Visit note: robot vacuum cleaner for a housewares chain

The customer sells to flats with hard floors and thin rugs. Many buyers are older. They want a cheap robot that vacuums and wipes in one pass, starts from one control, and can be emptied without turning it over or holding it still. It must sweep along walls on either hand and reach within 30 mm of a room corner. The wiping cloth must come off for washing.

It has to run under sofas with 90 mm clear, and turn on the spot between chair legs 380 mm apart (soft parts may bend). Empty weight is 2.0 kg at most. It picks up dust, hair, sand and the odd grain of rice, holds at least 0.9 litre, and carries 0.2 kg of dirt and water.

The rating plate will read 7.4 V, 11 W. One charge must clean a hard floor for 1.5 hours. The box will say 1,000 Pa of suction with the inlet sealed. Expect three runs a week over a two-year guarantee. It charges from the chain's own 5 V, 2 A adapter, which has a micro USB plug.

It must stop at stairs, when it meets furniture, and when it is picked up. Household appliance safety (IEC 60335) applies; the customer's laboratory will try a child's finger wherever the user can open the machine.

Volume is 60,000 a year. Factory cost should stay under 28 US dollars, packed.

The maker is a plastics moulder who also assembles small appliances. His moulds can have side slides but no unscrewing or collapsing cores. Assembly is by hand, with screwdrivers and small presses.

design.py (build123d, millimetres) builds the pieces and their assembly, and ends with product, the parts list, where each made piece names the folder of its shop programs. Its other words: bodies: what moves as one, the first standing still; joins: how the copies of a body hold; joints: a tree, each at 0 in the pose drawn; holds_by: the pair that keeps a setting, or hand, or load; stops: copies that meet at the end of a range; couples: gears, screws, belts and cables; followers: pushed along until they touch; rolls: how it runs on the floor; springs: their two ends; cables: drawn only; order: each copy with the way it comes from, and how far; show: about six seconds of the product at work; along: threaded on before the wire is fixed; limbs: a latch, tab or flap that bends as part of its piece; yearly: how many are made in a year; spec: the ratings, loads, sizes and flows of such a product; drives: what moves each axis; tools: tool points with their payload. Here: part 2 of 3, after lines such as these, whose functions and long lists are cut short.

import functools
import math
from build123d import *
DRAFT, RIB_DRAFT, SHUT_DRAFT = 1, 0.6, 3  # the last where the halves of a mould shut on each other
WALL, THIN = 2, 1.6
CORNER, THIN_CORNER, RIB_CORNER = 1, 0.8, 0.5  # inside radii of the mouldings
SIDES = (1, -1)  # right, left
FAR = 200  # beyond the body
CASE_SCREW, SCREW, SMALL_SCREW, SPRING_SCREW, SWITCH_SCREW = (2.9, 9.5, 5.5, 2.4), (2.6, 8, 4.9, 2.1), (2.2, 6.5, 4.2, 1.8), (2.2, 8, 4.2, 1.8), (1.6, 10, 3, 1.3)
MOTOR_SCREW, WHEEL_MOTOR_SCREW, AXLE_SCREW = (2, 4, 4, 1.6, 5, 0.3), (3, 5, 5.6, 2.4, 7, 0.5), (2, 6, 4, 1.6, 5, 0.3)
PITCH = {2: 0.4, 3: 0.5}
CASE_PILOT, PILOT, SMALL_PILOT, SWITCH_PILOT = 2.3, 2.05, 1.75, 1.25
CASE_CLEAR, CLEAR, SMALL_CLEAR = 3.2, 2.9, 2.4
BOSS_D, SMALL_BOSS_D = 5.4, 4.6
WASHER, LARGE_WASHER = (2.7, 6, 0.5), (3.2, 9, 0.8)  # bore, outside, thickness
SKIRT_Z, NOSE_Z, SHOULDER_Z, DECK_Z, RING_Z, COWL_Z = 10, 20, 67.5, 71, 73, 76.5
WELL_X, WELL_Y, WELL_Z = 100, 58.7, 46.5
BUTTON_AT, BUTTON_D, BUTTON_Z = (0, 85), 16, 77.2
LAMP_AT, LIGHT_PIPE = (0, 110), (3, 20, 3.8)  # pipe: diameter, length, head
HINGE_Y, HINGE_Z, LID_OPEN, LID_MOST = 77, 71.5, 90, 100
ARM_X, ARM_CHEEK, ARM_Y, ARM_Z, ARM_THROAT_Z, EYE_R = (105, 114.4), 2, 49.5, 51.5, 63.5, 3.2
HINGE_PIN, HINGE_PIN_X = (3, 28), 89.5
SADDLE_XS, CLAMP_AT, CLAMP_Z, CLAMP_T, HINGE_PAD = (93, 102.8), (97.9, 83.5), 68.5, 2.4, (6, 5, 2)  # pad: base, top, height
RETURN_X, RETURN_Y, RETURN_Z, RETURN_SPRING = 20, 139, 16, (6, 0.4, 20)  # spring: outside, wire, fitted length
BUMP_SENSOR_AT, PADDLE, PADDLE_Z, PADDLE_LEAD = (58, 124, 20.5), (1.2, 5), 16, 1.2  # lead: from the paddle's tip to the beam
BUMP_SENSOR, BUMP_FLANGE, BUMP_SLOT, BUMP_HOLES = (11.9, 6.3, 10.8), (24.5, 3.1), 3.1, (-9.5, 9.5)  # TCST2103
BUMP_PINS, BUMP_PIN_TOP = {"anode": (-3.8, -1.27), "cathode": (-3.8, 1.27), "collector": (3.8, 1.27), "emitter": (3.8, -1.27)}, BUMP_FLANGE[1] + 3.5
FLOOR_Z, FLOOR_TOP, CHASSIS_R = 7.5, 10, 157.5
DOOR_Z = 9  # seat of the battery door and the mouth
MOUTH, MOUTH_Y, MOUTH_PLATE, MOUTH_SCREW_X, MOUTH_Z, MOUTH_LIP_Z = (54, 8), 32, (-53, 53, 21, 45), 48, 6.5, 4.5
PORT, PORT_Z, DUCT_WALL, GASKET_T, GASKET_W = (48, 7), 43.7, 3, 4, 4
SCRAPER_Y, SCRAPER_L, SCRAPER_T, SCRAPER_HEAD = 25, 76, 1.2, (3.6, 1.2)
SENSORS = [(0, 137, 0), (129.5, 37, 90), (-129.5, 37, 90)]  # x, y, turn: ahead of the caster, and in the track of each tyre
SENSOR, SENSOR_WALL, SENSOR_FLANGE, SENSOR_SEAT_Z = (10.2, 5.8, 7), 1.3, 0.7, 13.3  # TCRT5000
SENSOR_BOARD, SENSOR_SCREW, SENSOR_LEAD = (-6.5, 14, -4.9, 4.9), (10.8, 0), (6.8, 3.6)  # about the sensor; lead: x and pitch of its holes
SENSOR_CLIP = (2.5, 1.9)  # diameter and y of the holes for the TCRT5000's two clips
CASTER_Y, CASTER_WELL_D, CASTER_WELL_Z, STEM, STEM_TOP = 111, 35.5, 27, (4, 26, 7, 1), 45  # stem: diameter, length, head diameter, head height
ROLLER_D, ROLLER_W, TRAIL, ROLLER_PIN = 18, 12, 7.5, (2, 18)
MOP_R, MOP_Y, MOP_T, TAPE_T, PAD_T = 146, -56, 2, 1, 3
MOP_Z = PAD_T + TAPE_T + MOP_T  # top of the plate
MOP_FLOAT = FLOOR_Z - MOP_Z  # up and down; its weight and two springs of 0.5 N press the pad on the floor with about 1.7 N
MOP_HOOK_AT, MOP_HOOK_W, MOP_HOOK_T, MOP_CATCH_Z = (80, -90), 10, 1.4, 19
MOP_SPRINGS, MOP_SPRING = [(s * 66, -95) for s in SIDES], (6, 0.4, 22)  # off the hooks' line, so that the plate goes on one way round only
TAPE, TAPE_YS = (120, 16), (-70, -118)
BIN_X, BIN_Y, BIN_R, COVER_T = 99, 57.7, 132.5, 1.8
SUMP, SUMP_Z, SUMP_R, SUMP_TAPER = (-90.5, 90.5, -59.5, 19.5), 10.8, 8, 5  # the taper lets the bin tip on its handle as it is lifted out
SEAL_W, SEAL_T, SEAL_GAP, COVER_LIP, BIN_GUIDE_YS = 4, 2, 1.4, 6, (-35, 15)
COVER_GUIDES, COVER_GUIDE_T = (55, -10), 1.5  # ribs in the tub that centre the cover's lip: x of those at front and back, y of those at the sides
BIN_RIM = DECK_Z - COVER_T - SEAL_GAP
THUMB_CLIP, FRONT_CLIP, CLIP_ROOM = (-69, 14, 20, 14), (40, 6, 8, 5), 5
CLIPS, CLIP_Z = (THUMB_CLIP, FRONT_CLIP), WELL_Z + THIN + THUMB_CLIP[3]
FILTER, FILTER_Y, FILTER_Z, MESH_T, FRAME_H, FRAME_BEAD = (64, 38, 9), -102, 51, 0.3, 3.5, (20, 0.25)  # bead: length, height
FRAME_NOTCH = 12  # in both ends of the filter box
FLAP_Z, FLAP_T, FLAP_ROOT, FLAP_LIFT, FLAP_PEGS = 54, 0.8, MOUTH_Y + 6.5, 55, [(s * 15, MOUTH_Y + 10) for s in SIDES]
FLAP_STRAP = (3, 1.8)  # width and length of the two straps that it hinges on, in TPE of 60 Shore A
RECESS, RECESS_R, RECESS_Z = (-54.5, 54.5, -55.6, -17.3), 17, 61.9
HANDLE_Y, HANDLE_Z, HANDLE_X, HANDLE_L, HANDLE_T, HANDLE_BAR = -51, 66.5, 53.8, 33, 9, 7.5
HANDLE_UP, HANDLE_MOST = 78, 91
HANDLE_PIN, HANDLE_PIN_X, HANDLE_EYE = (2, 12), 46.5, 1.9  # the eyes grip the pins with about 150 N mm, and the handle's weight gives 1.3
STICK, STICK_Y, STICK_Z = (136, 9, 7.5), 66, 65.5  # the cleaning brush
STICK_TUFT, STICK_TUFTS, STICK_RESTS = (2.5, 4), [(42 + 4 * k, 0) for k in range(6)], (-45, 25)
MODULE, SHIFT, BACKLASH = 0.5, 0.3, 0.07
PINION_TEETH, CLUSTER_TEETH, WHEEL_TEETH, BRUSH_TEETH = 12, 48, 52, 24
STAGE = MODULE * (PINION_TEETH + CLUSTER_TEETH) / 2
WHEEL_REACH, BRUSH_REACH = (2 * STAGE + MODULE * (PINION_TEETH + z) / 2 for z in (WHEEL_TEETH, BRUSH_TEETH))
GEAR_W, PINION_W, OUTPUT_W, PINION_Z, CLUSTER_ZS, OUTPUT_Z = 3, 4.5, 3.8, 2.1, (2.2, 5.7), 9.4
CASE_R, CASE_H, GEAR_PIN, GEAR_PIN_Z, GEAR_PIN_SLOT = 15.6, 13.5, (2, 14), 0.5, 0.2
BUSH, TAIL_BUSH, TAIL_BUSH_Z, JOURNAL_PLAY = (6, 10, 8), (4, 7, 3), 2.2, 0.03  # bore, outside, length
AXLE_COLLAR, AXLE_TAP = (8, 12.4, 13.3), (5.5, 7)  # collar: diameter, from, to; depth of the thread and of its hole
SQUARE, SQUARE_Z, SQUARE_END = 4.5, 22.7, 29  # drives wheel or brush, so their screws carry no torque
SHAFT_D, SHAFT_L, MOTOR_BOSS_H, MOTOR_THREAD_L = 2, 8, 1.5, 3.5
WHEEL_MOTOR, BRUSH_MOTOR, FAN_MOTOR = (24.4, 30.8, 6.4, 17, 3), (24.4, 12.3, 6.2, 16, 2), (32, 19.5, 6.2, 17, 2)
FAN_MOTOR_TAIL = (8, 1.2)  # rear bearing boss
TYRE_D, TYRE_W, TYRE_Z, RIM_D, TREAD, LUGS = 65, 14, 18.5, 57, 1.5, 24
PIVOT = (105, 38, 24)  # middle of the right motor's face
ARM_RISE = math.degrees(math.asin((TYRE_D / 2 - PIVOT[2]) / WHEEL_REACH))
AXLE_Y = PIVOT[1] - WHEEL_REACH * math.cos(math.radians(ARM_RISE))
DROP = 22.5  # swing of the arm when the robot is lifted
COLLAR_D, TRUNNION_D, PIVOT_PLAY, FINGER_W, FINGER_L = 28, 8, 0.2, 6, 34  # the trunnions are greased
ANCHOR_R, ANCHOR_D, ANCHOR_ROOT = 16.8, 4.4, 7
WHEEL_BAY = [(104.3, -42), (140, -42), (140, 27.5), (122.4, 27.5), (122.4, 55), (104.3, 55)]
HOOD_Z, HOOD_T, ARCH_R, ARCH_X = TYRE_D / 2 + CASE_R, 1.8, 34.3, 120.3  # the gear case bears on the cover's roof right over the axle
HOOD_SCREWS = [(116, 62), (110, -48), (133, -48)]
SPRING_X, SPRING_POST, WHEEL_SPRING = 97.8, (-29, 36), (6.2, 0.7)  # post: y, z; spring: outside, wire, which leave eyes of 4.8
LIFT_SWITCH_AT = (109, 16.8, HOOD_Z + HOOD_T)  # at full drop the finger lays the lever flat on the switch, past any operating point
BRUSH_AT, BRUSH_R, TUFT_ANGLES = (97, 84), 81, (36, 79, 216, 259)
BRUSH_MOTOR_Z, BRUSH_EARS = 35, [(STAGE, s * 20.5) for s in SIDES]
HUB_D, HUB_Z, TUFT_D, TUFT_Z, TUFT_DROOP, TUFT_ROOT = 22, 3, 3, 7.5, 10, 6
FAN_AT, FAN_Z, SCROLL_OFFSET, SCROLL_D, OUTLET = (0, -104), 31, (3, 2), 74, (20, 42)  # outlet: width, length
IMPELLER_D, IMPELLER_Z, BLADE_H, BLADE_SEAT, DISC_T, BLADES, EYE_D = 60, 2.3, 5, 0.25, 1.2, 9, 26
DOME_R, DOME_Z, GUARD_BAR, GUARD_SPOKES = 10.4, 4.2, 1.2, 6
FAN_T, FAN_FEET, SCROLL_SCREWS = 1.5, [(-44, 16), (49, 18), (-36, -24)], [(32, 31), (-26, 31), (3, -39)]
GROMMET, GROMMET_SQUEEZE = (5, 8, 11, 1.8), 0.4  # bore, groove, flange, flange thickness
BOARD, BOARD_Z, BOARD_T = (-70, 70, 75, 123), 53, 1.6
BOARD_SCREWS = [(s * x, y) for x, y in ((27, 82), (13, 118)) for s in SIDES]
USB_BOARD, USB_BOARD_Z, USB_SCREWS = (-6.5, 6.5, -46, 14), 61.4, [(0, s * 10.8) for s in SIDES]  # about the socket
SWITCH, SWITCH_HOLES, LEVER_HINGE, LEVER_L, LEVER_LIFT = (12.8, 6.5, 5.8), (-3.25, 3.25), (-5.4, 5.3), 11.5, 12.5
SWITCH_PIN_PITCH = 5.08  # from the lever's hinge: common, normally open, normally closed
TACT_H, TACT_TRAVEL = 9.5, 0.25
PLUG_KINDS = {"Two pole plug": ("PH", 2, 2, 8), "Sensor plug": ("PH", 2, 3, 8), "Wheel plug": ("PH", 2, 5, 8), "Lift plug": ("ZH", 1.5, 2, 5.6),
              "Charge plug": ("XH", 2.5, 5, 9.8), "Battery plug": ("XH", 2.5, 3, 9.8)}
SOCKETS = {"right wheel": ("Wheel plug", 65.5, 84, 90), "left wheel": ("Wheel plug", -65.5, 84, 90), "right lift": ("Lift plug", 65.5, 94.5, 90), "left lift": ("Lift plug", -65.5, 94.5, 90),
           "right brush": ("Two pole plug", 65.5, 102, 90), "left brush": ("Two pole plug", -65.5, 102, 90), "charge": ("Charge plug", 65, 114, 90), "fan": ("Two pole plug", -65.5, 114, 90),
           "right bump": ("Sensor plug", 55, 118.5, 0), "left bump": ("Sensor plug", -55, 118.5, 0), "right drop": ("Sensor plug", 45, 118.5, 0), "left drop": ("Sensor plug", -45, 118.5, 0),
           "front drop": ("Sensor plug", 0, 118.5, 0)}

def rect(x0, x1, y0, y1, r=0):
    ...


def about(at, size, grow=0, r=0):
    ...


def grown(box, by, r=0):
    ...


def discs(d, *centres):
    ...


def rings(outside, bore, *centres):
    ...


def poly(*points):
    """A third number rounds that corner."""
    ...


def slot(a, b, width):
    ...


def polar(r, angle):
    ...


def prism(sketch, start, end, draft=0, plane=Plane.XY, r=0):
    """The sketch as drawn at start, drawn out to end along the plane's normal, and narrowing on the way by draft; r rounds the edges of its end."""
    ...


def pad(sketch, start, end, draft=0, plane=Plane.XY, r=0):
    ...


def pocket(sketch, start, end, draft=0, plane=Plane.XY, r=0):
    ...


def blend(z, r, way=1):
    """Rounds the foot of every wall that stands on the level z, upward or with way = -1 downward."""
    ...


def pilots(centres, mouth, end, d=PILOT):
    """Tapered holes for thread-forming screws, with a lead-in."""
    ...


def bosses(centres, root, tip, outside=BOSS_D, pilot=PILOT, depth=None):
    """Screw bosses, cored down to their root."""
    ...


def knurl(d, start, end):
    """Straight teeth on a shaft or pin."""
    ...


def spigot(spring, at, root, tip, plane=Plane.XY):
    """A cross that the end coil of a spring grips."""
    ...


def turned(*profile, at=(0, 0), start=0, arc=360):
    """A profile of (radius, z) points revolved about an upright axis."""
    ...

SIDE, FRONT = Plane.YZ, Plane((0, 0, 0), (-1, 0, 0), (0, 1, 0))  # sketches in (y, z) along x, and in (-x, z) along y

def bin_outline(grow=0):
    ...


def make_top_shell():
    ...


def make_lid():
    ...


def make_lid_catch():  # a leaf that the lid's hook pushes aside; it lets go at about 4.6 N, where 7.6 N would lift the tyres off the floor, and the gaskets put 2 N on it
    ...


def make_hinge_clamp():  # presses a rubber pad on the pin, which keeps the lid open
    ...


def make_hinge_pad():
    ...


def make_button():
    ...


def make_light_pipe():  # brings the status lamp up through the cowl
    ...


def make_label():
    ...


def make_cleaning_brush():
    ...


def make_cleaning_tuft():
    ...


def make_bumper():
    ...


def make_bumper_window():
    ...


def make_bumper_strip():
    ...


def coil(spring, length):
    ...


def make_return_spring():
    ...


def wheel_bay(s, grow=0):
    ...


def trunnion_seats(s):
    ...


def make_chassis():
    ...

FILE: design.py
def make_suction_mouth():
    with BuildPart() as mouth:
        pad(rect(*MOUTH_PLATE, 3), DOOR_Z, MOUTH_Z, 3)
        # a ramped lip along the front and the ends; the scraper shuts the back
        add(prism(about((0, MOUTH_Y), MOUTH, 3.5, 6.5), MOUTH_Z, MOUTH_LIP_Z, 40) & prism(rect(-FAR, FAR, MOUTH_Y - 2, FAR), MOUTH_Z, MOUTH_LIP_Z, 3))
        pocket(about((0, MOUTH_Y), MOUTH, r=3), DOOR_Z, MOUTH_LIP_Z, -5)
        pocket(about((0, SCRAPER_Y), (SCRAPER_L, SCRAPER_T), 0.1), MOUTH_Z, DOOR_Z)
        pocket(about((0, SCRAPER_Y), (SCRAPER_L + 2, SCRAPER_HEAD[0]), 0.1), DOOR_Z - SCRAPER_HEAD[1], DOOR_Z)
        pocket(discs(CLEAR, *[(s * MOUTH_SCREW_X, MOUTH_Y) for s in SIDES]), MOUTH_Z, DOOR_Z)
    return mouth.part


def make_scraper():
    with BuildPart() as scraper:
        pad(about((0, 0), (SCRAPER_L + 2, SCRAPER_HEAD[0])), DOOR_Z - SCRAPER_HEAD[1], DOOR_Z)
        pad(about((0, 0), (SCRAPER_L, SCRAPER_T)), DOOR_Z - SCRAPER_HEAD[1], 0.4, DRAFT)
    return scraper.part


def make_duct_gasket():
    with BuildPart() as gasket:
        pad(about((0, 0), PORT, GASKET_W, 3 + GASKET_W) - about((0, 0), PORT, r=3), 0, GASKET_T)
    return gasket.part


def make_sensor_window():
    with BuildPart() as cup:
        pad(about((0, 0), SENSOR, SENSOR_WALL - 0.1, 1), SENSOR_SEAT_Z, FLOOR_Z, RIB_DRAFT)
        pad(about((0, 0), SENSOR, SENSOR_WALL + SENSOR_FLANGE, 1.5), SENSOR_SEAT_Z, SENSOR_SEAT_Z + SENSOR_WALL)
        pocket(about((0, 0), SENSOR, 0.05), FLOOR_Z + SENSOR_WALL, SENSOR_SEAT_Z + SENSOR_WALL, -RIB_DRAFT)
    return cup.part


def make_drop_sensor():
    with BuildPart() as sensor:
        pad(about((0, 0), SENSOR), 0, SENSOR[2])
        pocket(rings(3.8, 3, (-2.5, 0), (2.5, 0)), 0, 1)  # emitter and receiver
    return sensor.part


def make_sensor_board():  # carries a drop sensor and the end of its lead
    with BuildPart() as board:
        pad(rect(*SENSOR_BOARD, 1), 0, BOARD_T)
        pocket(discs(SMALL_CLEAR, SENSOR_SCREW) + discs(SENSOR_CLIP[0], *[(0, s * SENSOR_CLIP[1]) for s in SIDES]), 0, BOARD_T)
    return board.part


def make_bump_sensor():  # slot downward
    length, width, height = BUMP_SENSOR
    with BuildPart() as sensor:
        pad(slot(((width - BUMP_FLANGE[0]) / 2, 0), ((BUMP_FLANGE[0] - width) / 2, 0), width), 0, BUMP_FLANGE[1])
        pad(about((0, 0), BUMP_SENSOR) - about((0, 0), (BUMP_SLOT, FAR)), 0, BUMP_FLANGE[1] - height)
        pocket(discs(3.3, *[(x, 0) for x in BUMP_HOLES]), 0, BUMP_FLANGE[1])
        pad(discs(0.6, *BUMP_PINS.values()), BUMP_FLANGE[1], BUMP_PIN_TOP)
    return sensor.part


def make_caster_fork():
    plate, axle, floor = CASTER_WELL_Z - 0.6, (-TRAIL, ROLLER_D / 2), STEM_TOP - STEM[1]
    cheek = discs(7, axle) + poly((-TRAIL - 3.5, axle[1]), (-TRAIL + 3.5, axle[1]), (6, plate - 1), (-TRAIL - 4.5, plate - 1))
    with BuildPart() as fork:
        pad(discs(CASTER_WELL_D - 2.5), plate - 2.4, plate)
        pad(discs(STEM[0] + 3), plate, CASTER_WELL_Z)  # thrust face
        pad(discs(STEM[0] + 4), plate - 2.4, floor - 1.2, DRAFT)
        for s in SIDES:
            add(prism(cheek, s * 5, s * 12, plane=SIDE) & prism(rect(s * (ROLLER_W / 2 + 0.2), s * ROLLER_PIN[1] / 2, -20, 20), plate - 1, 4, RIB_DRAFT))
        pocket(discs(ROLLER_PIN[0] - 0.04, axle), -12, 12, plane=SIDE)
        pocket(discs(STEM[0] - 0.06), CASTER_WELL_Z, floor)  # the stem is pressed down to its floor
        pocket(discs(STEM[0] + 0.6), CASTER_WELL_Z, CASTER_WELL_Z - 0.35, 44)
    return fork.part


def make_caster_stem():
    d, length, head, height = STEM
    with BuildPart() as stem:
        add(turned((0, -length), (d / 2 - 0.4, -length), (d / 2, 0.6 - length), (d / 2, 0), (head / 2, 0), (head / 2, height), (0, height)))
        knurl(d, 1 - length, 7 - length)
    return stem.part


def make_caster_roller():
    r, half = ROLLER_D / 2, ROLLER_W / 2
    with BuildPart() as roller:
        with BuildSketch(Plane.XZ):
            with BuildLine():
                ThreePointArc((r - 1.2, -half), (r, 0), (r - 1.2, half))
                Polyline((r - 1.2, half), (r - 2.6, half), (r - 2.8, 1), (2.8, 1), (2.6, half), (1.1, half), (1.1, -half), (2.6, -half), (2.8, -1), (r - 2.8, -1), (r - 2.6, -half), (r - 1.2, -half))
            make_face()
        revolve(axis=Axis.Z)
    return roller.part


def mop_outline(r):
    return discs(2 * MOP_R) & rect(-r, r, -FAR, MOP_Y)


def make_mop_plate():
    (x, y), barb = MOP_HOOK_AT, MOP_CATCH_Z + MOP_FLOAT
    with BuildPart() as plate:
        pad(mop_outline(125), MOP_Z - MOP_T, MOP_Z)
        for s in SIDES:
            hook = poly(*[(-s * (x + u), z) for u, z in ((-MOP_HOOK_T - 0.5, MOP_Z - 1), (-0.3, MOP_Z - 1), (0.04, barb - 0.1), (0.9, barb + 0.8), (-0.4, barb + 3), (-MOP_HOOK_T - 0.2, barb + 3))])
            add(prism(hook, y - 10, y + 10, plane=FRONT) & prism(rect(-FAR, FAR, y - MOP_HOOK_W / 2, y + MOP_HOOK_W / 2), MOP_Z - 1, 30, SHUT_DRAFT))
            pocket(rect(s * (x - 0.3), s * (x + 2), y - MOP_HOOK_W / 2, y + MOP_HOOK_W / 2), MOP_Z - MOP_T, MOP_Z)
        for at in MOP_SPRINGS:
            spigot(MOP_SPRING, at, MOP_Z, MOP_Z + 10)
    return plate.part


def make_mop_spring():
    with BuildPart() as spring:
        coil(MOP_SPRING, MOP_SPRING[2])
    return spring.part


def make_mop_tape():
    with BuildPart() as tape:
        pad(about((0, 0), TAPE), 0, TAPE_T)
    return tape.part


def make_mop_pad():
    with BuildPart() as cloth:
        with BuildSketch():
            add(mop_outline(125))
            fillet(vertices(), 5)
        extrude(amount=PAD_T)
    return cloth.part


# ---------------------------------------------------------------- bin

def hook_wells(grow, out):
    """The room round the cover's hooks, which is walled off from the bin's inside."""
    back = BIN_X - 0.1 - THIN - CLIP_ROOM
    return [rect(s * (back - grow), s * out, y - width / 2 - grow, y + width / 2 + grow) for y, _, width, _ in CLIPS for s in SIDES]


def bin_mouth(inset):
    """A line so far inside the outside of the tub's rim, which runs round the back of the hooks' wells."""
    return bin_outline(-0.1 - inset) - hook_wells(inset, FAR)


def clip_windows():
    return [rect(y - width / 2, y + width / 2, CLIP_Z - height, CLIP_Z) for y, _, width, height in CLIPS]


def make_bin_tub():
    floor, filter_at, frame_top = WELL_Z + THIN, (0, FILTER_Y), FILTER_Z + FILTER[2] + MESH_T + FRAME_H
    with BuildPart() as tub:
        pad(bin_outline(-0.1), BIN_RIM, WELL_Z, DRAFT)
        pad(rect(*SUMP, SUMP_R), WELL_Z, SUMP_Z, SUMP_TAPER)
        fillet(tub.edges().group_by(Axis.Z)[0], 3)
        pocket(bin_mouth(THIN), BIN_RIM, floor, DRAFT)
        pocket(grown(SUMP, 0.1 - THIN, SUMP_R - THIN), floor, SUMP_Z + THIN, SUMP_TAPER)
        fillet(tub.faces().filter_by(Axis.Z).sort_by(Axis.Z)[1].edges(), 3 - THIN)
        guides = [about((s * COVER_GUIDES[0], 0), (COVER_GUIDE_T, 2 * FAR)) for s in SIDES] + [about((0, COVER_GUIDES[1]), (2 * FAR, COVER_GUIDE_T))]
        pad((bin_mouth(THIN - 0.4) - bin_mouth(SEAL_W - 0.2)) & (Sketch() + guides), BIN_RIM - 0.8, floor, -RIB_DRAFT)
        # inlet chimney with the flap's pegs
        pad(about((0, MOUTH_Y), PORT, 0.5 + THIN, 3 + THIN), FLAP_Z, floor, -DRAFT)
        pocket(about((0, MOUTH_Y), PORT, 0.5, 3), FLAP_Z, WELL_Z, -DRAFT)
        pad(discs(3.6, *FLAP_PEGS), FLAP_Z, floor, -DRAFT)
        for peg in FLAP_PEGS:
            add(turned((0, FLAP_Z), (1, FLAP_Z), (1, FLAP_Z + 2 * FLAP_T), (1.2, FLAP_Z + 2), (0.7, FLAP_Z + 3.2), (0, FLAP_Z + 3.2), at=peg))
        # filter box over the outlet; the frame snaps in under the beads of two tabs
        pad(about(filter_at, FILTER, THIN, 4 + THIN), frame_top - 1, floor, -RIB_DRAFT)
        pocket(about(filter_at, FILTER, r=4), FILTER_Z, frame_top, -RIB_DRAFT)
        pocket(about(filter_at, FILTER, -1.8, 2.2), floor, FILTER_Z)
        pocket(about(filter_at, (FILTER[0] + 4 * THIN, FRAME_NOTCH)), frame_top - FRAME_H + 1, frame_top, -SHUT_DRAFT)  # a fingernail lifts the frame here, and its gate lies free
        pocket(discs(EYE_D + 2, FAN_AT), WELL_Z, floor)
        face = (frame_top - FILTER_Z) * math.tan(math.radians(RIB_DRAFT))
        for s in SIDES:
            tab = (face, -1), (face, 0), (face - FRAME_BEAD[1], 0.2), (face - FRAME_BEAD[1], 0.6), (0.6, 2.2), (THIN - 0.1, 2.2), (THIN, -1)
            pad(poly(*[(FILTER_Y + s * (FILTER[1] / 2 + u), frame_top + z) for u, z in tab]), -FRAME_BEAD[0] / 2, FRAME_BEAD[0] / 2, plane=SIDE)
        for well in hook_wells(0, BIN_X - 0.1 - THIN):
            pocket(well, BIN_RIM, floor, DRAFT)
        for s in SIDES:
            for window in clip_windows():
                pocket(window, s * (BIN_X - 3), s * FAR, plane=SIDE)
            for y in BIN_GUIDE_YS:  # wedges that centre the bin under the lid's ribs
                pad(poly((-s * (BIN_X - 1), BIN_RIM), (-s * (WELL_X - 0.4), BIN_RIM), (-s * (BIN_X - 1), BIN_RIM - 15)), y - 0.8, y + 0.8, plane=FRONT)
    return tub.part


def handle_recess(grow=0):
    x0, x1, y0, y1 = RECESS
    outline = rect(x0 - grow, x1 + grow, y0 - 2 * RECESS_R, y1 + grow, RECESS_R + grow) & rect(-FAR, FAR, y0 - grow, FAR)
    return prism(outline, DECK_Z, RECESS_Z - grow, RIB_DRAFT)


def make_bin_cover():
    under, x = DECK_Z - COVER_T, BIN_X - 0.25 - THIN
    barbs = (((-0.14, 0), (0.65, -0.05), (0.55, -7), (-0.4, -9.3), (-1.1, -9.3)), ((-0.1, 0.15), (0.6, -0.55), (0.58, -1.6), (-0.4, -3.8), (-1.2, -3.8)))
    with BuildPart() as cover:
        pad(bin_outline(), under, DECK_Z)
        chamfer(cover.edges().group_by(Axis.Z)[-1], 0.4)
        pad(bin_mouth(SEAL_W - 0.05) - bin_mouth(SEAL_W + 1.35), under, under - COVER_LIP, DRAFT)  # carries the seal and stiffens the edge
        for s in SIDES:
            for (y, width, _, _), barb in zip(CLIPS, barbs):  # hooks into the tub's windows
                hook = poly((-s * x, under), *[(-s * (x + u), CLIP_Z + z) for u, z in barb], (-s * (x - 1.4), under))
                add(prism(hook, y - width, y + width, plane=FRONT) & prism(rect(-FAR, FAR, y - width / 2, y + width / 2), under, WELL_Z, RIB_DRAFT))
            pad(rect(s * (RECESS[1] + 1), s * (RECESS[1] + 4.4), HANDLE_Y - 3, HANDLE_Y + 3), under, HANDLE_Z - 2.5, DRAFT)
        add(handle_recess(COVER_T))
        add(handle_recess(), mode=Mode.SUBTRACT)
        pocket(discs(HANDLE_PIN[0] - 0.06, (HANDLE_Y, HANDLE_Z)), -FAR, FAR, plane=SIDE)  # the knurled pins are pressed in, and shut these holes
    return cover.part


def make_bin_seal():  # stretched round the cover's lip, and squeezed on the tub's rim
    with BuildPart() as seal:
        pad(bin_mouth(0) - bin_mouth(SEAL_W), 0, SEAL_T)
    return seal.part


def make_bin_handle():
    """Folded: the pivots lie on the x axis and the bar toward +y."""
    def bow(inset):
        outer = rect(inset - HANDLE_X, HANDLE_X - inset, -HANDLE_L, HANDLE_L - inset, RECESS_R - 0.7 - inset)
        inner = rect(HANDLE_BAR - inset - HANDLE_X, HANDLE_X - HANDLE_BAR + inset, -FAR, HANDLE_L - HANDLE_BAR + inset, RECESS_R - 0.7 - HANDLE_BAR + inset)
        return (outer - inner) & rect(-FAR, FAR, -HANDLE_T / 2 - 1 if not inset else -1.5, FAR)

    half = HANDLE_T / 2
    with BuildPart() as handle:
        pad(bow(0), 0, half, DRAFT)
        pad(bow(0), 0, -half, DRAFT)
        pocket(rect(-10, 0, -10, 10) - discs(HANDLE_T), -FAR, FAR, plane=SIDE)
        pocket(bow(1.9), -half, half - 1.9, DRAFT)
        pocket(discs(HANDLE_EYE), -FAR, FAR, plane=SIDE)  # tight on the pins, so that the handle stays where it is set
    return handle.part


def make_inlet_flap():
    with BuildPart() as flap:
        pad(rect(-PORT[0] / 2 - 2.5, PORT[0] / 2 + 2.5, MOUTH_Y - PORT[1] / 2 - 2.5, FLAP_PEGS[0][1] + 3, 2), FLAP_Z, FLAP_Z + FLAP_T)
        straps = [about((x, FLAP_ROOT), (FLAP_STRAP[0], FAR)) for x, _ in FLAP_PEGS]
        pocket(about((0, FLAP_ROOT), (FAR, FLAP_STRAP[1])) - straps, FLAP_Z, FLAP_Z + FLAP_T)
        pad(rect(-20, 20, FLAP_PEGS[0][1] - 2.6, FLAP_PEGS[0][1] + 2.6, 1), FLAP_Z, FLAP_Z + 2 * FLAP_T)
        pocket(discs(1.85, *FLAP_PEGS), FLAP_Z, FLAP_Z + 2)
    return flap.part


def make_fine_filter():
    with BuildPart() as block:
        pad(about((0, 0), FILTER, r=4), 0, FILTER[2])
        for k in range(-6, 7):  # pleats
            pocket(poly((4 * k - 1.7, FILTER[2]), (4 * k, 1), (4 * k + 1.7, FILTER[2])), 3 - FILTER[1] / 2, FILTER[1] / 2 - 3, plane=FRONT)
    return block.part


def make_filter_mesh():
    with BuildPart() as mesh:
        pad(about((0, 0), FILTER, r=4), 0, MESH_T)
    return mesh.part


def make_filter_frame():
    with BuildPart() as frame:
        pad(about((0, 0), FILTER, 0.15, 4.1), 0, FRAME_H, -RIB_DRAFT)
        bars = [about((x, 0), (2, FAR)) for x in (-FILTER[0] / 6, FILTER[0] / 6)]
        pocket(about((0, 0), FILTER, -2.4, 2) - bars, FRAME_H, 0, -DRAFT)
    return frame.part


# ---------------------------------------------------------------- gears, motors, wheels and brushes

@functools.cache
def gear_outline(teeth):
    """Involute teeth. A pinion has a tooth on +x; a wheel has a gap there."""
    shift, turn = (SHIFT, 0) if teeth == PINION_TEETH else (-SHIFT, 180 / teeth)
    pitch, pressure = MODULE * teeth / 2, math.radians(20)
    base, tip, root = pitch * math.cos(pressure), pitch + MODULE * (1 + shift), pitch - MODULE * (1.25 - shift)
    involute = lambda a: math.tan(a) - a
    thick = (MODULE * (math.pi / 2 + 2 * shift * math.tan(pressure)) - BACKLASH / 2) / (2 * pitch)
    half = lambda r: math.degrees(thick + involute(pressure) - involute(math.acos(min(base / r, 1))))
    start = max(base, root)
    with BuildLine(mode=Mode.PRIVATE) as tooth:
        for way in SIDES:
            ThreePointArc(*[polar(r, way * half(r)) for r in (start, (start + tip) / 2, tip)])
            if root < start:
                Line(polar(root, way * half(root)), polar(start, way * half(start)))
        Line(polar(tip, -half(tip)), polar(tip, half(tip)))
        Line(polar(root, half(root)), polar(root, 360 / teeth - half(root)))
    return Face(Wire([edge.rotate(Axis.Z, turn + 360 * k / teeth) for k in range(teeth) for edge in tooth.edges()]))


def make_pinion():  # pressed on until the shaft's end meets the floor of its bore
    with BuildPart() as pinion:
        extrude(gear_outline(PINION_TEETH), PINION_W, dir=(0, 0, 1))
        pad(discs(4.6), PINION_W, SHAFT_L - PINION_Z + 1.2, DRAFT)
        pocket(discs(SHAFT_D - 0.06), 0, SHAFT_L - PINION_Z)
        pocket(discs(SHAFT_D + 0.5), 0, 0.3, 44)
    return pinion.part


def make_cluster_gear():
    with BuildPart() as gear:
        extrude(gear_outline(CLUSTER_TEETH), GEAR_W, dir=(0, 0, 1))
        extrude(gear_outline(PINION_TEETH), GEAR_W + PINION_W, dir=(0, 0, 1))
        pocket(rings(19, 8), 0, 1.2, 5)
        pocket(discs(GEAR_PIN[0] + 0.15), 0, GEAR_W + PINION_W)
        pocket(discs(GEAR_PIN[0] + 0.7), 0, 0.3, 44)
    return gear.part


def output_gear(teeth):
    pad(gear_outline(teeth), OUTPUT_Z, OUTPUT_Z + OUTPUT_W)
    pocket(discs(BUSH[0] - 0.08), OUTPUT_Z, AXLE_COLLAR[1])
    pocket(discs(AXLE_COLLAR[0] + 0.3), AXLE_COLLAR[1], OUTPUT_Z + OUTPUT_W)
    pocket(discs(BUSH[0] + 0.5), AXLE_COLLAR[1], AXLE_COLLAR[1] - 0.3, 44)


def axle_profile(tail, stock=0):
    r, (collar, start, end) = BUSH[0] / 2, AXLE_COLLAR
    journal, small, shoulder = r - JOURNAL_PLAY / 2 + stock, (TAIL_BUSH[0] - JOURNAL_PLAY) / 2 + stock, TAIL_BUSH_Z + TAIL_BUSH[2] + 0.1
    inner = [(0, TAIL_BUSH_Z), (small - 0.3, TAIL_BUSH_Z), (small, TAIL_BUSH_Z + 0.3), (small, shoulder), (r - 0.3, shoulder), (r, shoulder + 0.5)] if tail else [
        (0, OUTPUT_Z), (r - 0.3, OUTPUT_Z), (r, OUTPUT_Z + 0.5)]
    return [*inner, (r, start), (collar / 2, start), (collar / 2, end), (journal, end), (journal, SQUARE_Z), (r - 0.1, SQUARE_Z), (r - 0.1, SQUARE_END - 0.8), (SQUARE / 2 - 0.2, SQUARE_END), (0, SQUARE_END)]


def axle(tail):
    add(turned(*axle_profile(tail)))
    pocket(discs(BUSH[1]) - about((0, 0), (SQUARE, SQUARE)), SQUARE_Z, SQUARE_END)
    pocket(discs(AXLE_SCREW[0]), SQUARE_END, SQUARE_END - AXLE_TAP[0])
    pocket(discs(AXLE_SCREW[0] - PITCH[AXLE_SCREW[0]]), SQUARE_END, SQUARE_END - AXLE_TAP[1])


def make_wheel_axle():
    with BuildPart() as shaft:
        axle(True)
    return shaft.part


def make_brush_axle():
    with BuildPart() as shaft:
        axle(False)
    return shaft.part


def make_wheel_gear():
    with BuildPart() as gear:
        output_gear(WHEEL_TEETH)
        pocket(rings(21, 11), OUTPUT_Z, OUTPUT_Z + 1.8, 5)
    return gear.part


def make_brush_gear():
    with BuildPart() as gear:
        output_gear(BRUSH_TEETH)
    return gear.part


def case_screws(reach):
    return [(-9.5, 0), (1.5 * STAGE, 13), (1.5 * STAGE, -13), (reach + CASE_R + 1.2, 0)]


def case_outline(reach):
    return slot((0, 0), (reach, 0), 2 * CASE_R) + slot((reach, 0), case_screws(reach)[-1], SMALL_BOSS_D + 0.6)


def motor_holes(motor):
    return [(0, s * motor[3] / 2) for s in SIDES]


def motor_seat(motor):
    return discs(motor[2] + 0.1) + discs(motor[4] + 0.2, *motor_holes(motor))


def gear_case(reach, motor):
    pad(case_outline(reach), CASE_H, 0, RIB_DRAFT)
    pocket(slot((0, 0), (reach, 0), 2 * (CASE_R - THIN)), CASE_H, THIN, RIB_DRAFT, r=THIN_CORNER)
    pad(discs(4.3, *case_screws(reach)[:3]), CASE_H, THIN, -RIB_DRAFT)
    pilots(case_screws(reach), CASE_H, THIN, SMALL_PILOT)
    for k, z in enumerate(CLUSTER_ZS, 1):
        pad(discs(4.4, (k * STAGE, 0)), z - 0.1, THIN, -RIB_DRAFT)
        pocket(discs(GEAR_PIN[0] - 0.03, (k * STAGE, 0)), GEAR_PIN_Z, z)
        pocket(discs(1.4, (k * STAGE, 0)), 0, GEAR_PIN_Z)  # leaves a shoulder for the pin
    pocket(motor_seat(motor), 0, THIN)


def pin_seats():
    """The first pin locates the lid; the second has a short slot toward it."""
    d, x = GEAR_PIN[0] + 0.02, 2 * STAGE
    return discs(d, (STAGE, 0)) + slot((x - GEAR_PIN_SLOT, 0), (x + GEAR_PIN_SLOT, 0), d)


def gear_lid(reach):
    seat = CASE_H + BUSH[2]
    pad(case_outline(reach), CASE_H, CASE_H + THIN)
    pad(discs(BUSH[1] + 2 * THIN, (reach, 0)), seat + 1, CASE_H + THIN, -DRAFT)
    pad(discs(4.4, (STAGE, 0)), CLUSTER_ZS[0] + GEAR_W + PINION_W + 0.2, CASE_H, -RIB_DRAFT)
    pocket(discs(BUSH[1] - 0.1, (reach, 0)), seat, CASE_H, -RIB_DRAFT)
    pocket(discs(BUSH[0] + 1, (reach, 0)), seat, seat + 1, DRAFT)
    pocket(pin_seats(), 0, GEAR_PIN_Z + GEAR_PIN[1] + 0.1)
    pocket(discs(1.4, (STAGE, 0), (2 * STAGE, 0)), CASE_H, CASE_H + THIN)
    pocket(discs(SMALL_CLEAR, *case_screws(reach)), CASE_H, CASE_H + THIN)


def finger(angle):
    """It stops the arm's drop, and works the lift switch."""
    neck, half = HOOD_Z - PIVOT[2], FINGER_W / 2
    return poly((CASE_R - 1.5, -5.5), (neck, -half), (FINGER_L, -half), (FINGER_L, half), (neck, half), (CASE_R - 1.5, 5.5)).rotate(Axis.Z, angle)


def make_left_gear_case():
    upright, out, seat = 90 - ARM_RISE, (WHEEL_REACH, 0), TAIL_BUSH_Z + TAIL_BUSH[2]
    anchor = polar(ANCHOR_R, upright)
    with BuildPart() as case:
        gear_case(WHEEL_REACH, WHEEL_MOTOR)
        pad(discs(TAIL_BUSH[1] + 2 * THIN, out), seat, THIN, -RIB_DRAFT)
        pocket(discs(TAIL_BUSH[1] - 0.08, out), TAIL_BUSH_Z, seat, -RIB_DRAFT)
        pocket(discs(TAIL_BUSH[0] + 1, out), THIN, TAIL_BUSH_Z)
        pad(rings(COLLAR_D + 2.4, WHEEL_MOTOR[0] + 0.4), 0, -0.4)  # thrust face
        pad(rings(COLLAR_D, WHEEL_MOTOR[0] + 0.4), 0, -3, RIB_DRAFT)  # inner trunnion, round the motor
        pocket(discs(1.4, (STAGE, 0)), 0, -0.4)
        pad(finger(upright), 2.4, 0, DRAFT)
        # the spring's anchor, on a conical root
        add(turned((0, 0), (ANCHOR_ROOT / 2, 0), (ANCHOR_D / 2, -4.2), (0, -4.2), at=anchor))
        bosses([anchor], 0, SPRING_X - PIVOT[0] - 2, ANCHOR_D, SMALL_PILOT)
    return case.part


def make_right_gear_case():
    with BuildPart() as case:
        mirror(make_left_gear_case(), Plane.XZ)
    return case.part

def make_wheel_gear_lid():
    with BuildPart() as lid:
        gear_lid(WHEEL_REACH)
        pad(discs(TRUNNION_D + 3), CASE_H + THIN, 17.2, DRAFT)  # thrust face
        pad(discs(TRUNNION_D), 17.2, 20)  # outer trunnion
        pocket(discs(TRUNNION_D - 3.2), CASE_H, 18.4, DRAFT)
    return lid.part


def make_brush_gear_case():
    with BuildPart() as case:
        gear_case(BRUSH_REACH, BRUSH_MOTOR)
    return case.part


def make_brush_gear_lid():
    with BuildPart() as lid:
        pad(slot(*BRUSH_EARS, 8), CASE_H, CASE_H + THIN)
        gear_lid(BRUSH_REACH)
        pocket(discs(CLEAR, *BRUSH_EARS), CASE_H, CASE_H + THIN)
    return lid.part


def make_bush(size):
    with BuildPart() as bush:
        pad(rings(size[1], size[0]), 0, size[2])
        chamfer(bush.edges().filter_by(GeomType.CIRCLE), 0.3)
    return bush.part


def motor_can(motor):
    d, length, boss, _, thread = motor
    pad(discs(d), 0, -length)
    fillet(edges().group_by(Axis.Z)[-1], 0.8)
    pad(discs(boss), 0, MOTOR_BOSS_H)
    pocket(rings(d + 1, d - 0.4), 2.5 - length, 2.8 - length)  # joint of the end cap
    pocket(discs(thread, *motor_holes(motor)), 0, -MOTOR_THREAD_L)


def motor_shaft(tail):
    add(turned((0, tail), (SHAFT_D / 2, tail), (SHAFT_D / 2, SHAFT_L - 0.3), (SHAFT_D / 2 - 0.3, SHAFT_L), (0, SHAFT_L)))
    knurl(SHAFT_D, SHAFT_L - 5.3, SHAFT_L - 0.8)


def make_wheel_motor():
    d, length = WHEEL_MOTOR[:2]
    with BuildPart() as motor:
        motor_can(WHEEL_MOTOR)
        pad(discs(2, *motor_holes(WHEEL_MOTOR)), -length, -length - 1.5)  # tags, which carry the encoder board
        pad(discs(d - 1), -length - 1.5, -length - 2.7)
        pad(about((9, 0), (3, 4)), -length - 2.7, -length - 6)  # Hall sensor
        pad(about((-9.3, 0), (3.4, 11)), -length - 2.7, -length - 7)  # plug
        pocket(discs(SHAFT_D + 0.06), 2, -length - 3)
    return motor.part


def make_wheel_motor_shaft():
    length = WHEEL_MOTOR[1]
    with BuildPart() as rotor:
        motor_shaft(-length - 6)
        pad(discs(13), -length - 3.2, -length - 6)  # the encoder's magnet
    return rotor.part


def make_brush_motor():
    with BuildPart() as motor:
        motor_can(BRUSH_MOTOR)
        pad(about((0, 8), (2, 0.5)) + about((0, -8), (2, 0.5)), -BRUSH_MOTOR[1], -BRUSH_MOTOR[1] - 2.5)
        pocket(discs(SHAFT_D + 0.06), 2, 1 - BRUSH_MOTOR[1])
    return motor.part


def make_fan_motor():
    with BuildPart() as motor:
        motor_can(FAN_MOTOR)
        pad(discs(FAN_MOTOR_TAIL[0]), -FAN_MOTOR[1], -FAN_MOTOR[1] - FAN_MOTOR_TAIL[1])
        for y in (-2, 2):
            pad(rect(-FAN_MOTOR[0] / 2 - 3, 1 - FAN_MOTOR[0] / 2, y - 0.25, y + 0.25), 0.5 - FAN_MOTOR[1], 2.3 - FAN_MOTOR[1])
        pocket(discs(SHAFT_D + 0.06), 2, 1 - FAN_MOTOR[1])
    return motor.part


def make_motor_shaft(motor):
    with BuildPart() as shaft:
        motor_shaft(1.1 - motor[1])
    return shaft.part


def square_socket(mouth, floor):
    pocket(about((0, 0), (SQUARE, SQUARE), 0.02, 0.4), floor, mouth, -RIB_DRAFT)
    pocket(about((0, 0), (SQUARE, SQUARE), 0.35, 0.8), mouth, mouth + math.copysign(0.3, floor - mouth), 44)


def make_wheel_hub():
    r, z0, z1, web = RIM_D / 2, TYRE_Z, TYRE_Z + TYRE_W, 26
    with BuildPart() as hub:
        add(turned((0, SQUARE_Z), (4.6, SQUARE_Z), (4.7, web, CORNER), (r - 2, web, CORNER), (r - 1.8, z0), (r - 0.15, z0), (r, z0 + TYRE_W / 2), (r - 0.15, z1), (r - 1.8, z1),
                   (r - 2, web + 2), (4.7, web + 2), (4.6, SQUARE_END + THIN), (0, SQUARE_END + THIN)))
        for k in range(6):
            pad(rect(4.2, r - 1, -0.7, 0.7).rotate(Axis.Z, 60 * k), web + 2, SQUARE_END + 1.2, DRAFT)
        blend(web + 2, THIN_CORNER)
        square_socket(SQUARE_Z, SQUARE_END)
        pocket(discs(SMALL_CLEAR), SQUARE_END, z1)
    return hub.part


def make_tyre():
    r, middle = RIM_D / 2, TYRE_Z + TYRE_W / 2
    with BuildPart() as tyre:
        for way in SIDES:  # two staggered rows of blocks
            with BuildSketch(mode=Mode.PRIVATE) as row:
                Circle(TYRE_D / 2)
                with PolarLocations(TYRE_D / 2, LUGS, 90 * way / LUGS):
                    Rectangle(2 * TREAD, 3, mode=Mode.SUBTRACT)
            pad(row.sketch, middle, middle + way * TYRE_W / 2, RIB_DRAFT)
        add(turned((0, TYRE_Z), (r - 0.15, TYRE_Z), (r, middle), (r - 0.15, TYRE_Z + TYRE_W), (0, TYRE_Z + TYRE_W)), mode=Mode.SUBTRACT)
    return tyre.part


def hood(grow):
    """The wheel cover's outside, or with grow = 0 the room in it."""
    arch = discs(2 * (ARCH_R + grow), (AXLE_Y, TYRE_D / 2)) & rect(-FAR, FAR, HOOD_Z - 1, FAR)
    lane = prism(rect(ARCH_X - grow, WHEEL_BAY[1][0] + grow, -FAR, FAR), PIVOT[2], 80, RIB_DRAFT)
    vault, r = (prism(arch, 100, FAR, plane=SIDE) & lane).solid(), THIN_CORNER + grow
    return prism(wheel_bay(1, grow), PIVOT[2], HOOD_Z + grow, RIB_DRAFT, r=r) + vault.fillet(r, vault.edges() - vault.edges().filter_by(GeomType.LINE))


def anchor_way():
    """The notch in which the spring's anchor swings."""
    _, y, z = PIVOT
    clear = ANCHOR_ROOT / 2 + 0.4
    back, front, top = y - ANCHOR_R * math.sin(math.radians(DROP)) - clear, y + clear, z + ANCHOR_R + clear
    flare = (top - z) * math.tan(math.radians(SHUT_DRAFT))
    return poly((back - flare, z), (front + flare, z), (front, top), (back, top))


def make_right_wheel_cover():
    x, y, z = PIVOT
    swing = math.radians(DROP)
    with BuildPart() as cover:
        for at in HOOD_SCREWS:
            pad(slot(at, (at[0], at[1] - math.copysign(7, at[1])), 7), z, z + WALL)
        add(hood(HOOD_T))
        add(hood(0), mode=Mode.SUBTRACT)
        pocket(discs(CLEAR, *HOOD_SCREWS), z, z + WALL)
        trunnion_seats(1)
        pocket(anchor_way(), x - 4, x, plane=SIDE)
        stop = y - FINGER_W / 2 / math.cos(swing) - (HOOD_Z + HOOD_T - z) * math.tan(swing)
        pocket(rect(x - 0.4, x + 2.9, stop, y + FINGER_W / 2 + 0.6), HOOD_Z - THIN_CORNER, HOOD_Z + HOOD_T)
        holes, end = [(LIFT_SWITCH_AT[0] + u, LIFT_SWITCH_AT[1]) for u in SWITCH_HOLES], LIFT_SWITCH_AT[2] + SWITCH[2] - SWITCH_SCREW[1] - 0.5
        pad(discs(3.6, *holes), HOOD_Z, end, DRAFT)
        back = LIFT_SWITCH_AT[1] - 1.5
        pad(rect(LIFT_SWITCH_AT[0] - 4, LIFT_SWITCH_AT[0] + 4, back - 1.4, back), LIFT_SWITCH_AT[2], LIFT_SWITCH_AT[2] + 1.5, DRAFT)  # locates the switch and takes the finger's push
        pocket(discs(SWITCH_PILOT, *holes), LIFT_SWITCH_AT[2], end)
    return cover.part


def make_left_wheel_cover():
    with BuildPart() as cover:
        mirror(make_right_wheel_cover(), Plane.YZ)
    return cover.part


def spring_ends(s):
    """Where the wheel spring's hooks bear: on the far sides of the chassis post and the arm's anchor."""
    post, anchor = Vector(s * SPRING_X, *SPRING_POST), Vector(s * SPRING_X, PIVOT[1], PIVOT[2] + ANCHOR_R)
    way = (anchor - post).normalized()
    return post - way * (ANCHOR_D / 2), anchor + way * (ANCHOR_D / 2)


def make_wheel_spring():
    a, b = spring_ends(1)
    length, eye = (b - a).length, WHEEL_SPRING[0] - 2 * WHEEL_SPRING[1]
    with BuildPart() as spring:
        coil(WHEEL_SPRING, length)
        pocket(discs(eye, (0, ANCHOR_D / 2)), -FAR, FAR, plane=FRONT)
        pocket(discs(eye, (0, length - ANCHOR_D / 2)), -FAR, FAR, plane=SIDE)
    return spring.part


def tuft_place(angle):
    """z runs out along the tuft, from the floor of its hole."""
    return Location((0, 0, TUFT_Z), (0, 0, angle)) * Location((0, 0, 0), (0, 90 + TUFT_DROOP, 0)) * Location((0, 0, TUFT_ROOT))


def brush_hub_blank():
    top, floor = BRUSH_MOTOR_Z - SQUARE_Z, BRUSH_MOTOR_Z - SQUARE_END
    with BuildPart() as hub:
        r = HUB_D / 2
        add(turned((0, HUB_Z), (r - 1, HUB_Z), (r, HUB_Z + 1), (r - 0.1, top - 2), (r - 1.5, top - 2), (r - 1.6, HUB_Z + THIN), (4.7, HUB_Z + THIN), (4.6, top), (0, top)))
        for angle in TUFT_ANGLES:
            pad(rect(4, r - 1, -2.1, 2.1).rotate(Axis.Z, angle), HUB_Z + THIN, TUFT_Z + 1.4, DRAFT)
        square_socket(top, floor)
        pocket(discs(AXLE_SCREW[4] + 0.4), HUB_Z, HUB_Z + THIN)
        pocket(discs(SMALL_CLEAR), HUB_Z, floor)
    return hub.part


def make_brush_hub():
    with BuildPart() as hub:
        add(brush_hub_blank())
        with Locations(*[tuft_place(a) for a in TUFT_ANGLES]):
            Cylinder(TUFT_D / 2, HUB_D, align=(Align.CENTER, Align.CENTER, Align.MIN), mode=Mode.SUBTRACT)
    return hub.part


def make_tuft():
    root, length, droop = HUB_D / 2 - TUFT_ROOT + 1, BRUSH_R - TUFT_ROOT, math.radians(TUFT_DROOP)
    bend = (BRUSH_R * math.sin(droop) - TUFT_Z + 1.15) / math.cos(droop)  # the floor bends the bristles up so far
    with BuildPart() as tuft:
        pad(discs(TUFT_D + 0.08), 0, root)
        for k in range(-3, 4):
            foot, tip = Vector(0.55 * (-1) ** k, 0.25 * k, root - 0.5), Vector(0.6 * (-1) ** k - bend, 1.5 * k, length - abs(k) * 0.4)
            add(Solid.make_cylinder(0.5, (tip - foot).length, Plane(foot, z_dir=tip - foot)))
    return tuft.part


# ---------------------------------------------------------------- fan; z runs up from the motor's face

def volute(grow):
    x, y = SCROLL_OFFSET
    side = x + SCROLL_D / 2
    return discs(SCROLL_D + 2 * grow, (x, y)) + rect(side - OUTLET[0] - grow, side + grow, -OUTLET[1] - (0 if grow else 2), y)


def make_fan_base():
    with BuildPart() as base:
        ears = [slot(SCROLL_OFFSET, at, GROMMET[2] + 2) for at in FAN_FEET] + [slot(SCROLL_OFFSET, at, 6.4) for at in SCROLL_SCREWS]
        pad(volute(THIN) + ears, 0, FAN_T)
        pocket(motor_seat(FAN_MOTOR) + discs(GROMMET[1], *FAN_FEET) + discs(SMALL_CLEAR, *SCROLL_SCREWS), 0, FAN_T)
    return base.part


def outlet_end():
    """All that lies ahead of the outlet's leaning end."""
    return prism(rect(-FAR, FAR, -OUTLET[1], FAR), FAN_T, PORT_Z - FAN_Z, SHUT_DRAFT)


def make_fan_scroll():
    top = PORT_Z - FAN_Z
    with BuildPart() as scroll:
        add(prism(volute(THIN), FAN_T, top, DRAFT) & outlet_end())
        pad(discs(SMALL_BOSS_D + 0.8, *SCROLL_SCREWS), FAN_T, FAN_T + 7, DRAFT)
        pocket(volute(0), FAN_T, top - THIN, DRAFT, r=THIN_CORNER)
        pocket(discs(SMALL_PILOT, *SCROLL_SCREWS), FAN_T, FAN_T + 7)
        # a guard across the eye: no slot is wider than 4.5
        spokes = [rect(0, EYE_D, -GUARD_BAR / 2, GUARD_BAR / 2).rotate(Axis.Z, 360 * k / GUARD_SPOKES) for k in range(GUARD_SPOKES)]
        pocket(rings(EYE_D, 5.6) - rings(15.8 + GUARD_BAR, 15.8 - GUARD_BAR) - spokes, top - THIN, top)
    return scroll.part


def blades():
    """Curved backward; the impeller turns clockwise seen from above."""
    with BuildSketch() as s:
        with BuildLine(mode=Mode.PRIVATE) as camber:
            ThreePointArc(polar(EYE_D / 2 + 1.2, 0), polar(21.5, 34), polar(IMPELLER_D / 2 - 1.6, 60))
        for k in range(BLADES):
            SlotArc(camber.line.edge().rotate(Axis.Z, 360 * k / BLADES), 1.3)
    return s.sketch


def make_impeller():  # its middle rises over the motor's screws, and it is pressed on until the shaft's end meets the floor of its bore
    floor, rise = IMPELLER_Z + DISC_T, DOME_Z - IMPELLER_Z
    with BuildPart() as impeller:
        add(turned((0, IMPELLER_Z), (2.4, IMPELLER_Z), (2.5, DOME_Z), (DOME_R, DOME_Z), (DOME_R + rise, IMPELLER_Z), (IMPELLER_D / 2, IMPELLER_Z), (IMPELLER_D / 2, floor),
                   (DOME_R + rise + 0.5, floor), (DOME_R + 0.5, DOME_Z + DISC_T), (3.5, DOME_Z + DISC_T), (2.5, DOME_Z + DISC_T + 1), (2.3, SHAFT_L + DISC_T), (0, SHAFT_L + DISC_T)))
        pad(blades(), floor, floor + BLADE_H + BLADE_SEAT, 2 * RIB_DRAFT)
        blend(floor, RIB_CORNER)
        pocket(discs(SHAFT_D - 0.04), IMPELLER_Z, SHAFT_L)
        pocket(discs(SHAFT_D + 0.5), IMPELLER_Z, IMPELLER_Z + 0.3, 44)
    return impeller.part


def make_impeller_shroud():
    with BuildPart() as shroud:
        pad(rings(IMPELLER_D, EYE_D - 1), 0, DISC_T)
        pad(rings(EYE_D + 1, EYE_D - 1), DISC_T, DISC_T + 0.6)  # runs close under the inlet
        pocket(blades(), 0, BLADE_SEAT)  # the blades are welded into these grooves
    return shroud.part


def make_fan_gasket():
    with BuildPart() as gasket:
        pad(rings(EYE_D + 3 + 2 * GASKET_W, EYE_D + 3), 0, GASKET_T)
    return gasket.part


def make_grommet():
    bore, groove, flange, t = GROMMET
    with BuildPart() as grommet:
        pad(discs(flange), 0, t)
        pad(discs(flange), -FAN_T, -FAN_T - t)
        fillet(grommet.edges().filter_by(GeomType.CIRCLE), 0.4 * t)
        pad(discs(groove), 0, -FAN_T)
        pocket(discs(bore), t, -FAN_T - t)
        fillet(grommet.edges().filter_by(GeomType.CIRCLE).filter_by(lambda e: e.radius < bore / 2 + 0.01), 0.2 * t)
    return grommet.part


# ---------------------------------------------------------------- boards, switches and standard parts

def make_main_board():
    with BuildPart() as board:
        pad(rect(*BOARD, 3), 0, BOARD_T)
        pocket(discs(CLEAR, *BOARD_SCREWS), 0, BOARD_T)
    return board.part


def make_socket_board():
    with BuildPart() as board:
        pad(rect(*USB_BOARD, 1), 0, BOARD_T)
        pocket(discs(SMALL_CLEAR, *USB_SCREWS), 0, BOARD_T)
    return board.part


def make_usb_socket():
    with BuildPart() as socket:  # micro USB B: mouth 6.9 x 1.85
        pad(about((0, 0), (7.5, 2.45), r=0.8), 0, 6.8)
        pocket(about((0, 0), (6.9, 1.85), r=0.5) - about((0, 0.3), (5, 0.6)), 3.3, 6.8)
    return socket.part


def make_socket(piece):  # with its plug
    _, pitch, poles, height = PLUG_KINDS[piece]
    span = (poles - 1) * pitch
    with BuildPart() as socket:
        pad(about((0, 0), (span + 2 * pitch - 0.1, 2.25 * pitch)), 0, 0.75 * height)
        pad(about((0, 0), (span + 2 * pitch - 0.6, 1.6 * pitch)), 0.75 * height, height)
        pocket(about((0, -1.125 * pitch), (span + 0.6, 0.6 * pitch)), 2, height)  # key
    return socket.part


def make_tact_switch():
    with BuildPart() as body:
        pad(about((0, 0), (6, 6)), 0, 3.1)
        pad(about((0, 0), (5.7, 5.7)), 3.1, 3.5)  # steel cover
        pad(discs(0.84, *[(s * 2.28, t * 2.28) for s in SIDES for t in SIDES]), 3.5, 3.7)
        pocket(discs(3.7), 2.2, 3.5)
        leg = (2.7, 1), (2.7, 1.3), (3.7, 1.3), (3.7, 0.3), (4.5, 0.3), (4.5, 0), (3.4, 0), (3.4, 1)
        for s in SIDES:
            for y in (-2.25, 2.25):
                pad(poly(*[(s * x, z) for x, z in leg]), y - 0.35, y + 0.35, plane=FRONT)
    return body.part


def make_tact_plunger():
    with BuildPart() as plunger:
        pad(discs(3.5), 2.7, TACT_H)
        chamfer(plunger.edges().group_by(Axis.Z)[-1], 0.15)
    return plunger.part


def make_microswitch():
    length, height, t = SWITCH
    with BuildPart() as case:
        pad(rect(-length / 2, length / 2, -1.5, height - 1.5, 0.4), -t / 2, t / 2)
        pocket(discs(2, *[(x, 0) for x in SWITCH_HOLES]), -t / 2, t / 2)
        pocket(discs(1.3, LEVER_HINGE), -1.7, 1.7)
        for x in (-SWITCH_PIN_PITCH, 0, SWITCH_PIN_PITCH):
            pad(rect(x - 0.25, x + 0.25, -5, -1.5), -0.6, 0.6)
    return case.part


def make_switch_lever():
    with BuildPart() as lever:
        with Locations(Location((*LEVER_HINGE, 0), (0, 0, LEVER_LIFT))):
            Cylinder(0.6, 3.2)
            with Locations((LEVER_L / 2, 0)):
                Box(LEVER_L, 0.3, 3.2)
    return lever.part


def make_screw(size, point=True):
    d, length, head, height = size
    tip = [(0.1 * d, -length), (d / 2, 0.8 * d - length)] if point else [(0.38 * d, -length), (d / 2, 0.12 * d - length)]
    with BuildPart() as screw:
        add(turned((0, -length), *tip, (d / 2, 0), (head / 2, 0), (head / 2, 0.55 * height), (0.33 * head, height), (0, height)))
        pocket(about((0, 0), (0.5 * head, 0.12 * head)) + about((0, 0), (0.12 * head, 0.5 * head)), 0.4 * height, height)
    return screw.part


def make_washer_screw(size):
    d, length, head, height, washer, t = size
    with BuildPart() as screw:
        with Locations((0, 0, t)):
            add(make_screw(size[:4], False))
        pad(discs(washer), 0, t)
    return screw.part


def make_washer(size):
    with BuildPart() as washer:
        pad(rings(size[1], size[0]), 0, size[2])
    return washer.part


def make_pin(size, knurled=None):
    with BuildPart() as pin:
        pad(discs(size[0]), 0, size[1])
        chamfer(pin.edges().filter_by(GeomType.CIRCLE), (0.2 if knurled else 0.1) * size[0])
        if knurled:
            knurl(size[0], *knurled)
    return pin.part


# ---------------------------------------------------------------- places

def at(x=0, y=0, z=0, turn=0):
    return Location((x, y, z), (0, 0, turn))


FLIP = Location((0, 0, 0), (180, 0, 0))


def outward(s, x, y, z):
    """z points out of side s."""
    return Location((s * x, y, z), (0, 90 * s, 0))


def arm(s):
    return Plane((s * PIVOT[0], *PIVOT[1:]), (0, -math.cos(math.radians(ARM_RISE)), math.sin(math.radians(ARM_RISE))), (s, 0, 0)).location


def brush_drive(s):
    return Plane((s * (BRUSH_AT[0] - BRUSH_REACH), BRUSH_AT[1], BRUSH_MOTOR_Z), (s, 0, 0), (0, 0, -1)).location


BRUSH_TURN = {1: 0, -1: 4 * 360 / BRUSH_TEETH}
GEARBOXES = [(arm(s), WHEEL_REACH) for s in SIDES] + [(brush_drive(s), BRUSH_REACH) for s in SIDES]
SWITCHES = [Location((s * LIFT_SWITCH_AT[0], LIFT_SWITCH_AT[1], LIFT_SWITCH_AT[2] + SWITCH[2] / 2), (0, 90 + 90 * s, 0)) for s in SIDES]  # the levers' tips point inward
BUMP_SENSORS = [at(s * BUMP_SENSOR_AT[0], *BUMP_SENSOR_AT[1:]) for s in SIDES]
FAN = at(*FAN_AT, FAN_Z)
BOARD_TOP = BOARD_Z + BOARD_T
SENSOR_PLACES = [at(x, y, 0, turn) for x, y, turn in SENSORS]


def socket_places(piece):
    return [at(x, y, BOARD_TOP, turn) for kind, x, y, turn in SOCKETS.values() if kind == piece]


if __name__ == "__main__":
    case_screw, screw, small_screw, spring_screw, switch_screw = map(make_screw, (CASE_SCREW, SCREW, SMALL_SCREW, SPRING_SCREW, SWITCH_SCREW))
    motor_screw, wheel_motor_screw, axle_screw = make_washer_screw(MOTOR_SCREW), make_washer_screw(WHEEL_MOTOR_SCREW), make_washer_screw(AXLE_SCREW)
    wheel_axle, brush_axle, tail_bush, mop_spring = make_wheel_axle(), make_brush_axle(), make_bush(TAIL_BUSH), make_mop_spring()
    pinion, cluster, gear_pin, bush, washer = make_pinion(), make_cluster_gear(), make_pin(GEAR_PIN), make_bush(BUSH), make_washer(WASHER)
    wheel_motor, wheel_shaft, wheel_gear, wheel_lid = make_wheel_motor(), make_wheel_motor_shaft(), make_wheel_gear(), make_wheel_gear_lid()
    wheel_hub, tyre, wheel_spring = make_wheel_hub(), make_tyre(), make_wheel_spring()
    brush_motor, brush_shaft, brush_gear = make_brush_motor(), make_motor_shaft(BRUSH_MOTOR), make_brush_gear()
    brush_case, brush_lid, brush_hub, tuft = make_brush_gear_case(), make_brush_gear_lid(), make_brush_hub(), make_tuft()
    switch, lever, sensor, sensor_window, grommet = make_microswitch(), make_switch_lever(), make_drop_sensor(), make_sensor_window(), make_grommet()
    hinge_pin, handle_pin = make_pin(HINGE_PIN, [x - HINGE_PIN_X for x in ARM_X]), make_pin(HANDLE_PIN, (RECESS[1] + 0.5 - HANDLE_PIN_X, HANDLE_PIN[1] - 0.5))
    clamp, hinge_pad, return_spring, bump_sensor, large_washer = make_hinge_clamp(), make_hinge_pad(), make_return_spring(), make_bump_sensor(), make_washer(LARGE_WASHER)
    tape, cleaning_tuft, sensor_board, sockets = make_mop_tape(), make_cleaning_tuft(), make_sensor_board(), {piece: make_socket(piece) for piece in PLUG_KINDS}
    lid_place = Location((0, HINGE_Y, HINGE_Z), (-LID_OPEN, 0, 0)) * at(0, -HINGE_Y, -HINGE_Z)
    brush_places = [at(s * BRUSH_AT[0], BRUSH_AT[1], 0, BRUSH_TURN[s]) for s in SIDES]
    anchors = [outward(-s, -SPRING_X + 2, PIVOT[1], PIVOT[2] + ANCHOR_R) for s in SIDES]
    posts = [at(s * SPRING_X, SPRING_POST[0], SPRING_POST[1] + 3) for s in SIDES]
    large_washers = [FAN * at(*foot, FAN_T + GROMMET[3] - GROMMET_SQUEEZE) for foot in FAN_FEET]
    filter_top = FILTER_Z + FILTER[2]
    assembly = Compound(children=[
        at() * make_chassis(),  # Chassis-1
        at() * make_top_shell(),  # Top shell-1
        lid_place * make_lid(),  # Lid-1
        *[outward(s, HINGE_PIN_X, HINGE_Y, HINGE_Z) * hinge_pin for s in SIDES],  # Hinge pin
        *[at(s * CLAMP_AT[0], CLAMP_AT[1], CLAMP_Z) * clamp for s in SIDES],  # Hinge clamp
        *[at(s * CLAMP_AT[0], HINGE_Y + 0.3, CLAMP_Z) * FLIP * hinge_pad for s in SIDES],  # Hinge pad
        at() * make_lid_catch(),  # Lid catch-1
        at(*BUTTON_AT) * make_button(),  # Button-1
        at(*LAMP_AT, COWL_Z) * make_light_pipe(),  # Light pipe-1
        at(z=DECK_Z) * make_label(),  # Label-1
        at(0, STICK_Y, STICK_Z) * make_cleaning_brush(),  # Cleaning brush-1
        *[at(x, STICK_Y + y, STICK_Z) * cleaning_tuft for x, y in STICK_TUFTS],  # Cleaning tuft
        at() * make_bumper(),  # Bumper-1
        at() * make_bumper_window(),  # Bumper window-1
        at() * make_bumper_strip(),  # Bumper strip-1
        *[Location((s * RETURN_X, RETURN_Y, RETURN_Z), (-90, 0, 0)) * return_spring for s in SIDES],  # Return spring
        *[place * bump_sensor for place in BUMP_SENSORS],  # Bump sensor
        *[place * switch for place in SWITCHES],  # Microswitch
        *[place * lever for place in SWITCHES],  # Switch lever
        at() * make_bin_tub(),  # Bin tub-1
        at() * make_bin_cover(),  # Bin cover-1
        at(z=DECK_Z - COVER_T - SEAL_T) * make_bin_seal(),  # Bin seal-1
        Location((0, HANDLE_Y, HANDLE_Z), (HANDLE_UP, 0, 0)) * make_bin_handle(),  # Bin handle-1
        *[outward(s, HANDLE_PIN_X, HANDLE_Y, HANDLE_Z) * handle_pin for s in SIDES],  # Handle pin
        at() * make_inlet_flap(),  # Inlet flap-1
